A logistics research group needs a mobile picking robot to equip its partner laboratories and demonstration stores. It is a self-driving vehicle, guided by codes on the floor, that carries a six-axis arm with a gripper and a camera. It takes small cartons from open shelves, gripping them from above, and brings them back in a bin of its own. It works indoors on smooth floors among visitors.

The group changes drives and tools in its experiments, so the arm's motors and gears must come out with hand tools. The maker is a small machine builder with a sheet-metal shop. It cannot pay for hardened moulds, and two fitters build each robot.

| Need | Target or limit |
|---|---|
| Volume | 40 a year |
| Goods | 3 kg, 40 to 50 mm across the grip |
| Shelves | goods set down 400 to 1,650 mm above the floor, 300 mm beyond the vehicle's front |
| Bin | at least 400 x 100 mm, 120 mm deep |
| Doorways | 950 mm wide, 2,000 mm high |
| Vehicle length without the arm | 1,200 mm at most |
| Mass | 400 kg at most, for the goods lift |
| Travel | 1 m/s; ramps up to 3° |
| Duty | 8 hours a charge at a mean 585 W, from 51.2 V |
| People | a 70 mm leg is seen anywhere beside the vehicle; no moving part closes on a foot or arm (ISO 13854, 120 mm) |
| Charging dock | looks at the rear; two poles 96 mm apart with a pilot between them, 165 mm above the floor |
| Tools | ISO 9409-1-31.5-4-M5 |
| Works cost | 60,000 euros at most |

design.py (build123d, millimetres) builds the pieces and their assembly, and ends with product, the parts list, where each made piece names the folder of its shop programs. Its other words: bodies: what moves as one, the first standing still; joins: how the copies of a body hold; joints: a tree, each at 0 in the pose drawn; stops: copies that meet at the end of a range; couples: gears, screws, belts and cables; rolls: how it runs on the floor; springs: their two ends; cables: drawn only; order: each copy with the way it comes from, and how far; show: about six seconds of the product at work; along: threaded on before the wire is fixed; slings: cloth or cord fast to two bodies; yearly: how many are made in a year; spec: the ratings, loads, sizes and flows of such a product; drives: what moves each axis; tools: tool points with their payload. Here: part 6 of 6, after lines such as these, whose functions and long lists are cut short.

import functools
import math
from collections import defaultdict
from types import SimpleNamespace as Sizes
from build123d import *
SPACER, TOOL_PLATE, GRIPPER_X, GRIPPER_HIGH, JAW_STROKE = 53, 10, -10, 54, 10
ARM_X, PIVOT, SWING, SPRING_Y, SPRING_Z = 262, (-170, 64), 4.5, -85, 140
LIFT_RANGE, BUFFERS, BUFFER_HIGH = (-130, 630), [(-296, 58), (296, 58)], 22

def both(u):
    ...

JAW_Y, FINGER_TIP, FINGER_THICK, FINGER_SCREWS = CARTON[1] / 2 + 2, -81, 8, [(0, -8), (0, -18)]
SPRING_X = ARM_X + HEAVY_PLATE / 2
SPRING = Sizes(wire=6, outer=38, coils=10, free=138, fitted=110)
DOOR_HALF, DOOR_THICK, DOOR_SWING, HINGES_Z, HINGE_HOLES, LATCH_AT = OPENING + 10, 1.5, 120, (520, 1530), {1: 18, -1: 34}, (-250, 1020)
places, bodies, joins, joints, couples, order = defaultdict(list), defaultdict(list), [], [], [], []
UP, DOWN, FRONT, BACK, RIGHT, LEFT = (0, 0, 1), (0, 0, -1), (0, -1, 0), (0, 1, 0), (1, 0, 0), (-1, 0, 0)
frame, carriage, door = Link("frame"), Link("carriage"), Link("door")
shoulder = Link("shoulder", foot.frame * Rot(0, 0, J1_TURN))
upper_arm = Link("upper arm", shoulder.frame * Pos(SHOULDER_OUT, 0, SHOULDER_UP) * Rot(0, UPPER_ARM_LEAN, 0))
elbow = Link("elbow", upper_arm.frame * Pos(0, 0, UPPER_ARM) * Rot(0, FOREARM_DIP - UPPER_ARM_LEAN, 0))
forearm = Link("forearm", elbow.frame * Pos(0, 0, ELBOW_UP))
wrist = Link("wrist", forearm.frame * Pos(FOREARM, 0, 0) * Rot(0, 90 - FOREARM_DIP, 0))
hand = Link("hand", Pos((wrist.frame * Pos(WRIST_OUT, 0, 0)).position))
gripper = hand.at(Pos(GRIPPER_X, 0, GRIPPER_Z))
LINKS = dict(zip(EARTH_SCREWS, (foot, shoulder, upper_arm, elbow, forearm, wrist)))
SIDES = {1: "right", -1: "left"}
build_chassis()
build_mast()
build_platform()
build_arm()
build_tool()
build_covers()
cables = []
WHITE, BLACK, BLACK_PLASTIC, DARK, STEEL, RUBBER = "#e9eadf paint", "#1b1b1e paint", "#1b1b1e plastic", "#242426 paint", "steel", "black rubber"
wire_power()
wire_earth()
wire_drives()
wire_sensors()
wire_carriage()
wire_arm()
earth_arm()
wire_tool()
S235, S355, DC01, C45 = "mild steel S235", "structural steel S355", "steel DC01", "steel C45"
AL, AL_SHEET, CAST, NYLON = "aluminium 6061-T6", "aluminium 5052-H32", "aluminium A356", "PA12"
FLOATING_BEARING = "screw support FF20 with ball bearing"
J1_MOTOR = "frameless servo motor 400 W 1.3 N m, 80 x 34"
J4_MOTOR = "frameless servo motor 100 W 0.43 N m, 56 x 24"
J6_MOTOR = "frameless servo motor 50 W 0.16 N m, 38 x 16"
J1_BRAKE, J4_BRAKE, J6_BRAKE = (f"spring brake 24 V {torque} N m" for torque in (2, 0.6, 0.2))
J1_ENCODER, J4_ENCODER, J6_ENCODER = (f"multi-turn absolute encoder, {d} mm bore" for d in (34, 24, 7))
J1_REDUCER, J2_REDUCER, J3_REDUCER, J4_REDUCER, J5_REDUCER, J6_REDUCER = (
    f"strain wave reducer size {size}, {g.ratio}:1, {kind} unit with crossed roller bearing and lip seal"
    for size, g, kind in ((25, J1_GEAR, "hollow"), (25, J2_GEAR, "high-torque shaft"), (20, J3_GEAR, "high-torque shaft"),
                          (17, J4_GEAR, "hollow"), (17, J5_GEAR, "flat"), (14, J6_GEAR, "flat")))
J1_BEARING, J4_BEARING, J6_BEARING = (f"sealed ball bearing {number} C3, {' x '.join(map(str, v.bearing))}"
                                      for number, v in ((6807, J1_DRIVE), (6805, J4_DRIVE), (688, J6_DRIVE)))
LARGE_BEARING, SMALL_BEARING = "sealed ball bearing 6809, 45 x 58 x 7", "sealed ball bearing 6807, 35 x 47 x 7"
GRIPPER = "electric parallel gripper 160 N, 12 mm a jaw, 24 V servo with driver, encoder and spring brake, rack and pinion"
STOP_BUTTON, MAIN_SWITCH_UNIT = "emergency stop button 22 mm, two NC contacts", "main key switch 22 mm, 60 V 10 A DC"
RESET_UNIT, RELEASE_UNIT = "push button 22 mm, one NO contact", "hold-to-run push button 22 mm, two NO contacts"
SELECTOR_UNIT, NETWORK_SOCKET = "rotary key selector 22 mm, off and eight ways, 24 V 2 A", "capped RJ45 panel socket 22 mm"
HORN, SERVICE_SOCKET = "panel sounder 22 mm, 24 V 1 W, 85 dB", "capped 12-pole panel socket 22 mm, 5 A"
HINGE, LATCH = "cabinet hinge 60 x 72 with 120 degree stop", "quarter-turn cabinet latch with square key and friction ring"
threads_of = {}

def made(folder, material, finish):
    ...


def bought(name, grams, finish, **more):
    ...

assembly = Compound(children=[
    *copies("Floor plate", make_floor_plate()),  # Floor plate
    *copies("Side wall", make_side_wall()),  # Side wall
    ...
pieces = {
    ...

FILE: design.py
    "Floating bearing inner ring": bought(FLOATING_BEARING, 40, STEEL),
    "Lift pulley 28T": bought("toothed pulley 28-5M-15, D bore 19", 60, "aluminium"),
    "Lift screw pulley 28T": bought("toothed pulley 28-5M-15 without flanges, D bore 17", 60, "aluminium"),
    "Lift belt": bought("toothed belt 320-5M-15", 18, RUBBER, material="rubber CR"),
    "Buffer": bought("rubber buffer 25 x 22 with M6 stud", 20, RUBBER),
    "Buffer post": bought("hexagon standoff M6 x 150, male and female", 100, "zinc steel"),
    "Limit switch": bought("inductive limit switch 24 V, 5 mm on all metals", 30, "black plastic"),
    "Electrical panel": made("electrical_panel", AL_SHEET, "aluminium"),
    "Drag chain moving end": bought("moving end bracket with strain relief for drag chain 22 x 42, R100", 16, "black plastic",
                                    material="PA6"),
    "Drag chain fixed end": bought("fixed end bracket with strain relief for drag chain 22 x 42, R100", 24, "black plastic", material="PA6"),
    "Large grommet": bought("push-in cable grommet for a 50 mm hole", 4, RUBBER, material="rubber EPDM"),
    "Small grommet": bought("push-in cable grommet for a 12 mm hole", 1, RUBBER, material="rubber EPDM"),
    "Back panel": made("back_panel", AL_SHEET, BLACK),
    "Inverter": bought("sine inverter 48 V to 230 V 2 kVA with 10 A, 30 mA breaker", 5200, "#28518a paint"),
    "Wheel drive": bought("servo drive 48 V 30 A peak with STO, brake output and CAN", 600, DARK),
    "Lift drive": bought("servo drive 48 V 60 A peak with STO, brake output and CAN", 850, DARK),
    "Converter": bought("DC converter 48 V to 24 V 350 W", 1000, "aluminium"),
    "Contactor": bought("DC contactor 100 A with precharge unit, coil 24 V 6 W", 430, "black plastic"),
    "Bus terminals": bought("covered two-pole distribution block 125 A with branch fuses of 63, 32, 20 and 20 A", 380,
                            "light grey plastic"),
    "Main fuse": bought("fuse isolator with 100 A 80 V fuse", 120, "black plastic"),
    "Control fuse": bought("fuse holder with 10 A 80 V fuse", 50, "black plastic"),
    "Earth bar": bought("earth terminal bar, six ways", 110, "#a8c020 plastic"),
    "Safety controller": bought("two-channel safety controller with speed monitor and timed outputs, 24 V 5 W", 400, "yellow plastic"),
    "Vehicle computer": bought("vehicle controller with gyro, CAN and I/O, 24 V 25 W", 1400, "aluminium"),
    "Vision computer": bought("vision computer 24 V 35 W", 1400, "aluminium"),
    "Network switch": bought("Ethernet switch with 5.8 GHz wireless client, 24 V 8 W", 600, DARK),
    "Board standoff": bought("hexagon standoff M3 x 10, male and female", 2, "brass"),
    "Distribution board": made("distribution_board", "FR4", "green plastic"),
    "Carriage plate": made("carriage_plate", AL, BLACK),
    "Platform floor": made("platform_floor", AL, BLACK),
    "Hatch cover": made("hatch_cover", AL_SHEET, BLACK),
    "Safety pad": bought("safety bumper pad 400 x 462 x 30, switching foam on an aluminium back, two channels", 1500, RUBBER,
                         material="foam"),
    "Gusset": made("gusset", AL, BLACK),
    "Platform cover": made("platform_cover", DC01, BLACK),
    "Bin wall": made("bin_wall", DC01, BLACK),
    "Antenna": bought("5.8 GHz rod antenna with base", 110, "white plastic"),
    "Lower bellows": bought("pleated way cover 208 wide, 48 pleats of 15, lower", 300, "black fabric", material="fabric"),
    "Upper bellows": bought("pleated way cover 208 wide, 48 pleats of 15, upper", 300, "black fabric", material="fabric"),
    "Foot": made("foot", CAST, WHITE),
    "Shoulder": made("shoulder", CAST, WHITE),
    "Upper arm": made("upper_arm", CAST, WHITE),
    "Elbow": made("elbow", CAST, WHITE),
    "Forearm": made("forearm", CAST, WHITE),
    "Power socket": bought("MIL-DTL-26482 flange socket 22-21, 21 contacts, 600 V 13 A, with plug", 110, "nickel"),
    "Signal socket": bought("MIL-DTL-26482 flange socket 22-55, 55 contacts, 7.5 A, with plug", 110, "nickel"),
    "Camera socket": bought("M12 flange socket, X-coded, 8 contacts, screened, with plug", 45, "nickel"),
    "Tool socket": bought("M12 flange socket, A-coded, 4 contacts, 4 A, with plug", 40, "nickel"),
    "Wrist": made("wrist", AL, WHITE),
    "Shoulder belt cover": made("shoulder_belt_cover", NYLON, WHITE),
    "Shoulder cable cover": made("shoulder_cable_cover", NYLON, WHITE),
    "Upper arm belt cover": made("upper_arm_belt_cover", NYLON, WHITE),
    "Upper arm cable cover": made("upper_arm_cable_cover", NYLON, WHITE),
    "Forearm belt cover": made("forearm_belt_cover", NYLON, WHITE),
    "Forearm cable cover": made("forearm_cable_cover", NYLON, WHITE),
    "Elbow cover": made("elbow_cover", NYLON, WHITE),
    "Wrist cap": made("wrist_cap", NYLON, WHITE),
    "Motor sleeve": made("motor_sleeve", NYLON, WHITE),
    "Shoulder lid": made("shoulder_lid", AL_SHEET, WHITE),
    "Crotch plate": made("crotch_plate", AL_SHEET, WHITE),
    "J1 gear housing": bought(J1_REDUCER, 900, STEEL),
    "J1 flexspline": bought(J1_REDUCER, 400, STEEL),
    "J1 wave generator": bought(J1_REDUCER, 330, STEEL),
    "J2 gear housing": bought(J2_REDUCER, 1150, STEEL),
    "J2 flexspline": bought(J2_REDUCER, 310, STEEL),
    "J2 wave generator": bought(J2_REDUCER, 300, STEEL),
    "J3 gear housing": bought(J3_REDUCER, 600, STEEL),
    "J3 flexspline": bought(J3_REDUCER, 185, STEEL),
    "J3 wave generator": bought(J3_REDUCER, 170, STEEL),
    "J4 gear housing": bought(J4_REDUCER, 350, STEEL),
    "J4 flexspline": bought(J4_REDUCER, 155, STEEL),

    "J4 wave generator": bought(J4_REDUCER, 140, STEEL),
    "J5 gear housing": bought(J5_REDUCER, 260, STEEL),
    "J5 flexspline": bought(J5_REDUCER, 95, STEEL),
    "J5 wave generator": bought(J5_REDUCER, 65, STEEL),
    "J6 gear housing": bought(J6_REDUCER, 200, STEEL),
    "J6 flexspline": bought(J6_REDUCER, 100, STEEL),
    "J6 wave generator": bought(J6_REDUCER, 60, STEEL),
    "J1 motor can": made("j1_motor_can", AL, "aluminium"),
    "J1 cable tube": made("j1_cable_tube", NYLON, "white plastic"),
    "J1 rotor shaft": made("j1_rotor_shaft", C45, STEEL),
    "J1 motor stator": bought(J1_MOTOR, 640, "copper"),
    "J1 motor rotor": bought(J1_MOTOR, 250, "nickel"),
    "J1 brake": bought(J1_BRAKE, 430, DARK),
    "J1 brake disc": bought(J1_BRAKE, 70, STEEL),
    "J1 encoder": bought(J1_ENCODER, 50, "black plastic"),
    "J1 encoder disc": bought(J1_ENCODER, 15, STEEL),
    "J1 rotor bearing outer ring": bought(J1_BEARING, 17, STEEL),
    "J1 rotor bearing inner ring": bought(J1_BEARING, 12, STEEL),
    "J1 wave spring": bought("wave spring washer for a 47 mm bearing, 3 high free, 130 N at 1.5", 3, STEEL),
    "J4 motor can": made("j4_motor_can", AL, "aluminium"),
    "J4 cable tube": made("j4_cable_tube", NYLON, "white plastic"),
    "J4 rotor shaft": made("j4_rotor_shaft", C45, STEEL),
    "J4 motor stator": bought(J4_MOTOR, 230, "copper"),
    "J4 motor rotor": bought(J4_MOTOR, 80, "nickel"),
    "J4 brake": bought(J4_BRAKE, 210, DARK),
    "J4 brake disc": bought(J4_BRAKE, 35, STEEL),
    "J4 encoder": bought(J4_ENCODER, 30, "black plastic"),
    "J4 encoder disc": bought(J4_ENCODER, 10, STEEL),
    "J4 rotor bearing outer ring": bought(J4_BEARING, 13, STEEL),
    "J4 rotor bearing inner ring": bought(J4_BEARING, 8, STEEL),
    "J4 wave spring": bought("wave spring washer for a 37 mm bearing, 3 high free, 100 N at 1.5", 2, STEEL),
    "J6 rotor shaft": made("j6_rotor_shaft", C45, STEEL),
    "J6 motor stator": bought(J6_MOTOR, 85, "copper"),
    "J6 motor rotor": bought(J6_MOTOR, 28, "nickel"),
    "J6 brake": bought(J6_BRAKE, 42, DARK),
    "J6 brake disc": bought(J6_BRAKE, 6, STEEL),
    "J6 encoder": bought(J6_ENCODER, 10, "black plastic"),
    "J6 encoder disc": bought(J6_ENCODER, 2, STEEL),
    "J6 rotor bearing outer ring": bought(J6_BEARING, 3, STEEL),
    "J6 rotor bearing inner ring": bought(J6_BEARING, 1, STEEL),
    "J6 wave spring": bought("wave spring washer for a 16 mm bearing, 3 high free, 30 N at 1.5", 0.4, STEEL),
    "J6 shaft guard": made("j6_shaft_guard", NYLON, "white plastic"),
    "Large trunnion": made("large_trunnion", C45, "blackened steel"),
    "Large fork bearing outer ring": bought(LARGE_BEARING, 24, STEEL),
    "Large fork bearing inner ring": bought(LARGE_BEARING, 16, STEEL),
    "Small trunnion": made("small_trunnion", C45, "blackened steel"),
    "Small fork bearing outer ring": bought(SMALL_BEARING, 17, STEEL),
    "Small fork bearing inner ring": bought(SMALL_BEARING, 12, STEEL),
    "Large pulley 24T": bought("toothed pulley 24-5M-12, D bore 14", 36, "aluminium"),
    "Large pulley 26T": bought("toothed pulley 26-5M-12 without flanges, D bore 14", 43, "aluminium"),
    "Large pulley 28T": bought("toothed pulley 28-5M-12 without flanges, D bore 14", 52, "aluminium"),
    "Small pulley 24T": bought("toothed pulley 24-3M-6, D bore 8", 8, "aluminium"),
    "Small pulley 32T": bought("toothed pulley 32-3M-6 without flanges, D bore 8", 16, "aluminium"),
    "J2 belt": bought("toothed belt 340-5M-12", 15, RUBBER, material="rubber CR"),
    "J3 belt": bought("toothed belt 495-5M-12", 22, RUBBER, material="rubber CR"),
    "J5 belt": bought("toothed belt 288-3M-6", 4, RUBBER, material="rubber CR"),
    "J2 face seal": bought("axial lip seal 118 x 127, NBR", 4, RUBBER, material="rubber NBR"),
    "J3 face seal": bought("axial lip seal 76 x 85, NBR", 3, RUBBER, material="rubber NBR"),
    "Air fitting": bought("push-in air fitting M5 with blanking plug", 6, DARK),
    "Conduit bracket": made("conduit_bracket", S355, "zinc steel"),
    "Conduit gland": bought("conduit fitting for 20 mm with cable gland for 7 mm", 12, "black plastic", material="PA6"),
    "Conduit clamp": bought("conduit holder for 20 mm", 14, "black plastic", material="PA6"),
    "Dowel 4x12": {"bought": "ISO2338 4x12"},
    "Diamond pin 4x12": bought("hardened diamond locating pin 4 x 12, head 4, slip fit", 1, STEEL),
    "Diamond pin 5x10": bought("hardened diamond locating pin 5 x 10, head 5, slip fit", 1.4, STEEL),
    "Dowel 6x20": {"bought": "ISO2338 6x20"},
    "Tool flange": made("tool_flange", C45, "blackened steel"),
    "Tool spacer": made("tool_spacer", AL, "aluminium"),
    "Tool plate": made("tool_plate", AL, "aluminium"),
    "Sensor yoke": made("sensor_yoke", AL, "aluminium"),
    "Finger": made("finger", AL, "aluminium"),
    "Gripper": bought(GRIPPER, 350, "aluminium"),
    "Gripper rotor": bought(GRIPPER, 70, STEEL),
    "Gripper jaw": bought(GRIPPER, 35, STEEL),
    "Finger pad": made("finger_pad", "rubber NBR", "light grey rubber"),
    "Goods sensor": bought("photoelectric sensor 24 V, background suppression set to 100 mm", 12, "light grey plastic"),
    "Sensor standoff": bought("hexagon standoff M3 x 40, male and female", 8, "zinc steel"),
    "Camera bracket": made("camera_bracket", AL_SHEET, "aluminium"),
    "Camera": bought("GigE camera 29 x 29 with C mount, 24 V 3 W", 90, DARK, material=AL),
    "Camera lens": bought("C-mount lens 12 mm", 70, DARK, material=AL),
    "Ring light": bought("LED ring light 92 mm, 24 V 5 W", 140, DARK, material=AL),
    "Carton": bought("carton of goods", 150, "#b3261e paint", material="card", prop=True),
    "Mast fascia": made("mast_fascia", DC01, BLACK),
    "Mast blend": made("mast_blend", NYLON, BLACK),
    "Door frame": made("door_frame", DC01, BLACK),
    "Right mast casing": made("right_mast_casing", DC01, BLACK),
    "Left mast casing": made("left_mast_casing", DC01, BLACK),
    "Panel standoff": bought("hexagon standoff M5 x 20, male and female", 10, "zinc steel"),
    "Hood shim": bought("slotted shim 30 x 30 x 2", 12, "zinc steel"),
    "Side panel": made("side_panel", "ABS", "white plastic"),
    "Signal light": bought("LED signal strip 1200 long with diffuser, 24 V 6 W", 60, "#f0d2c8 plastic"),
    "Door": made("door", AL_SHEET, BLACK),
    "Door stiffener": made("door_stiffener", AL, "aluminium"),
    "Frame hinge leaf": bought(HINGE, 70, "zinc steel"),
    "Door hinge leaf": bought(HINGE, 90, "zinc steel"),
    "Latch": bought(LATCH, 65, "zinc steel"),
    "Latch cam": bought(LATCH, 30, "zinc steel"),
    "Fan": bought("fan 80 x 25, 24 V 2 W", 85, "black plastic"),
    "Stop button": bought(STOP_BUTTON, 35, "red plastic"),
    "Stop button contacts": bought(STOP_BUTTON, 30, "yellow plastic"),
    "Main switch": bought(MAIN_SWITCH_UNIT, 30, "black plastic"),
    "Main switch contacts": bought(MAIN_SWITCH_UNIT, 60, "black plastic"),
    "Reset button": bought(RESET_UNIT, 20, "blue plastic"),
    "Reset button contacts": bought(RESET_UNIT, 25, "black plastic"),
    "Brake release": bought(RELEASE_UNIT, 30, "black plastic"),
    "Brake release contacts": bought(RELEASE_UNIT, 30, "black plastic"),
    "Brake selector": bought(SELECTOR_UNIT, 30, "black plastic"),
    "Brake selector contacts": bought(SELECTOR_UNIT, 50, "black plastic"),
    "Service socket": bought(SERVICE_SOCKET, 25, "black plastic"),
    "Service socket contacts": bought(SERVICE_SOCKET, 25, "black plastic"),
    "Network socket": bought(NETWORK_SOCKET, 20, "black plastic"),
    "Network socket contacts": bought(NETWORK_SOCKET, 20, "black plastic"),
    "Horn": bought(HORN, 15, "black plastic"),
    "Horn contacts": bought(HORN, 25, "black plastic"),
    "Front bumper": bought("safety bumper switch edge, EPDM, bent to shape", 900, RUBBER, material="rubber EPDM"),
    "Front shell": made("front_shell", "ABS", BLACK_PLASTIC),
    "Rear bumper": bought("safety bumper switch edge, EPDM, bent to shape", 900, RUBBER, material="rubber EPDM"),
    "Rear shell": made("rear_shell", "ABS", BLACK_PLASTIC),
    "Pod": made("pod", "ABS", BLACK_PLASTIC),
    "Pod back": made("pod_back", "ABS", BLACK_PLASTIC),
    "Pod sleeve": bought("steel spacer sleeve 8.2 x 11, cut to 2.7", 1, "zinc steel"),
    "Pod stud": bought("hexagon standoff M8 x 115, male and female", 128, "zinc steel"),
}
STANDARDS = {"Screw": "ISO4762", "Hex": "ISO4017", "Button": "ISO7380"}
pieces.update({name: {"bought": f"{STANDARDS[name.split()[0]]} {name.split(' with ')[0].split()[-1]}", "finish": "blackened steel"}
               for name in places if name not in pieces})
for name, entry in pieces.items():
    if threads_of.get(name):
        entry["threads"] = threads_of[name]

product = {
    "name": "Mobile picking robot with lift mast and six-axis arm",
    "yearly": 40,
    "pieces": pieces,
    "bodies": dict(bodies),
    "joins": joins,
    # The ranges are those of the bare arm. On the vehicle, the controller narrows them near platform and conduit, and keeps the arm
    # ahead of the mast's face
    "joints": sorted(joints, key=lambda joint: joint["on"] != "frame"),
    "couples": couples,
    "stops": [{"joint": "lift", "at": at, "between": ["Carriage plate-1", f"Buffer-{k}"]} for k, at in zip((1, 3), LIFT_RANGE)]
    + [{"joint": f"{word} suspension", "at": at, "between": [f"Wheel gearbox-{k}", f"Side wall-{k}"]}
       for k, word in enumerate(SIDES.values(), 1) for at in both(SWING)]
    + [{"joint": "door", "at": at, "between": pair}
       for at, pair in ((0, ["Door-1", "Door frame-1"]), (DOOR_SWING, ["Door hinge leaf-1", "Frame hinge leaf-1"]))]
    + [{"joint": "grip", "at": JAW_STROKE, "between": ["Gripper jaw-1", "Gripper-1"]}],
    # The wheels stand on the floor at 0; each drops to its lower stop only in a dip, or when the vehicle is lifted.
    "springs": [{"copy": f"Wheel spring-{k}", "from": [f"{word} swing arm", [side * SPRING_X, SPRING_Y, SPRING_Z]],
                 "to": ["frame", [side * SPRING_X, SPRING_Y, SPRING_Z + SPRING.fitted]]}
                for k, (side, word) in enumerate(SIDES.items(), 1)],
    "slings": [[copy, "frame", "carriage"] for copy in ("Upper bellows-1", "Lower bellows-1")],
    "rolls": {"along": FRONT, "wheels": [["right wheel", "Wheel tyre-1"], ["left wheel", "Wheel tyre-2"],
                                         *([f"caster wheel {k}", f"Caster wheel-{k}"] for k in range(1, 5))]},
    # Each rating is the motor's torque through its gearing, less the loss (planetary 9%, belt and ball screw 20%, strain wave 25% or
    # more), or the reducer's own limit for average and for repeated peak torque where that is lower. The speeds are each axis's own, without
    # load. The controller holds the tool to 2.5 m/s, which is 150 degrees a second at full reach. That keeps the casters down with the
    # lift at its top, and J1's bearing within the 258 N m of tilt that it bears.
    "drives": [
        *({"joint": f"{word} wheel", "by": [f"Wheel motor stator-{k}", f"Wheel motor rotor-{k}"], "rated": 29, "peak": 86, "speed": 690,
           "brake": True} for k, word in enumerate(SIDES.values(), 1)),
        {"joint": "lift", "by": ["Lift motor stator-1", "Lift motor rotor-1"], "rated": 1200, "peak": 3600, "speed": 300, "brake": True},
        *({"joint": name, "by": [f"{name} motor stator-1", f"{name} motor rotor-1"], "rated": rated, "peak": peak, "speed": speed,
           "brake": True}
          for name, rated, peak, speed in (("J1", 63, 120, 400), ("J2", 130, 204, 300), ("J3", 60, 96, 400), ("J4", 16, 34, 550),
                                           ("J5", 16, 23, 550), ("J6", 4.8, 12, 700))),
        {"joint": "grip", "by": ["Gripper-1", "Gripper rotor-1"], "rated": 160, "peak": 200, "speed": 50, "brake": True},
    ],
    "tools": [{"on": "Gripper-1", "at": gripper.spot(0, 0, FINGER_TIP + 7), "payload_kg": 3}],
    "cables": cables,
    "order": order,
    "show": [
        {"move": {"roll": 400, "J2": -12, "J3": -8, "J5": 20}, "seconds": 1.3},
        {"move": {"lift": 500, "J1": -95, "J4": 40, "J6": 90}, "seconds": 1.6},
        {"move": {"J2": 30, "J3": -40, "J4": 0, "J5": 10}, "seconds": 1.1},
        {"move": {"grip": 4}, "seconds": 0.3},
        {"move": {"grip": 0}, "seconds": 0.3},
        {"move": {"lift": 0, "J1": 0, "J2": 0, "J3": 0, "J5": 0, "J6": 0}, "seconds": 1.8},
    ],
    # The mean draw is 305 W for the 24 V rail, 200 for arm and inverter and 80 for travel and lift: 8 hours take 87% of the battery.
    "spec": {"grams": 305000, "volts": 51.2, "watts": 585, "run_hours": 8},
}
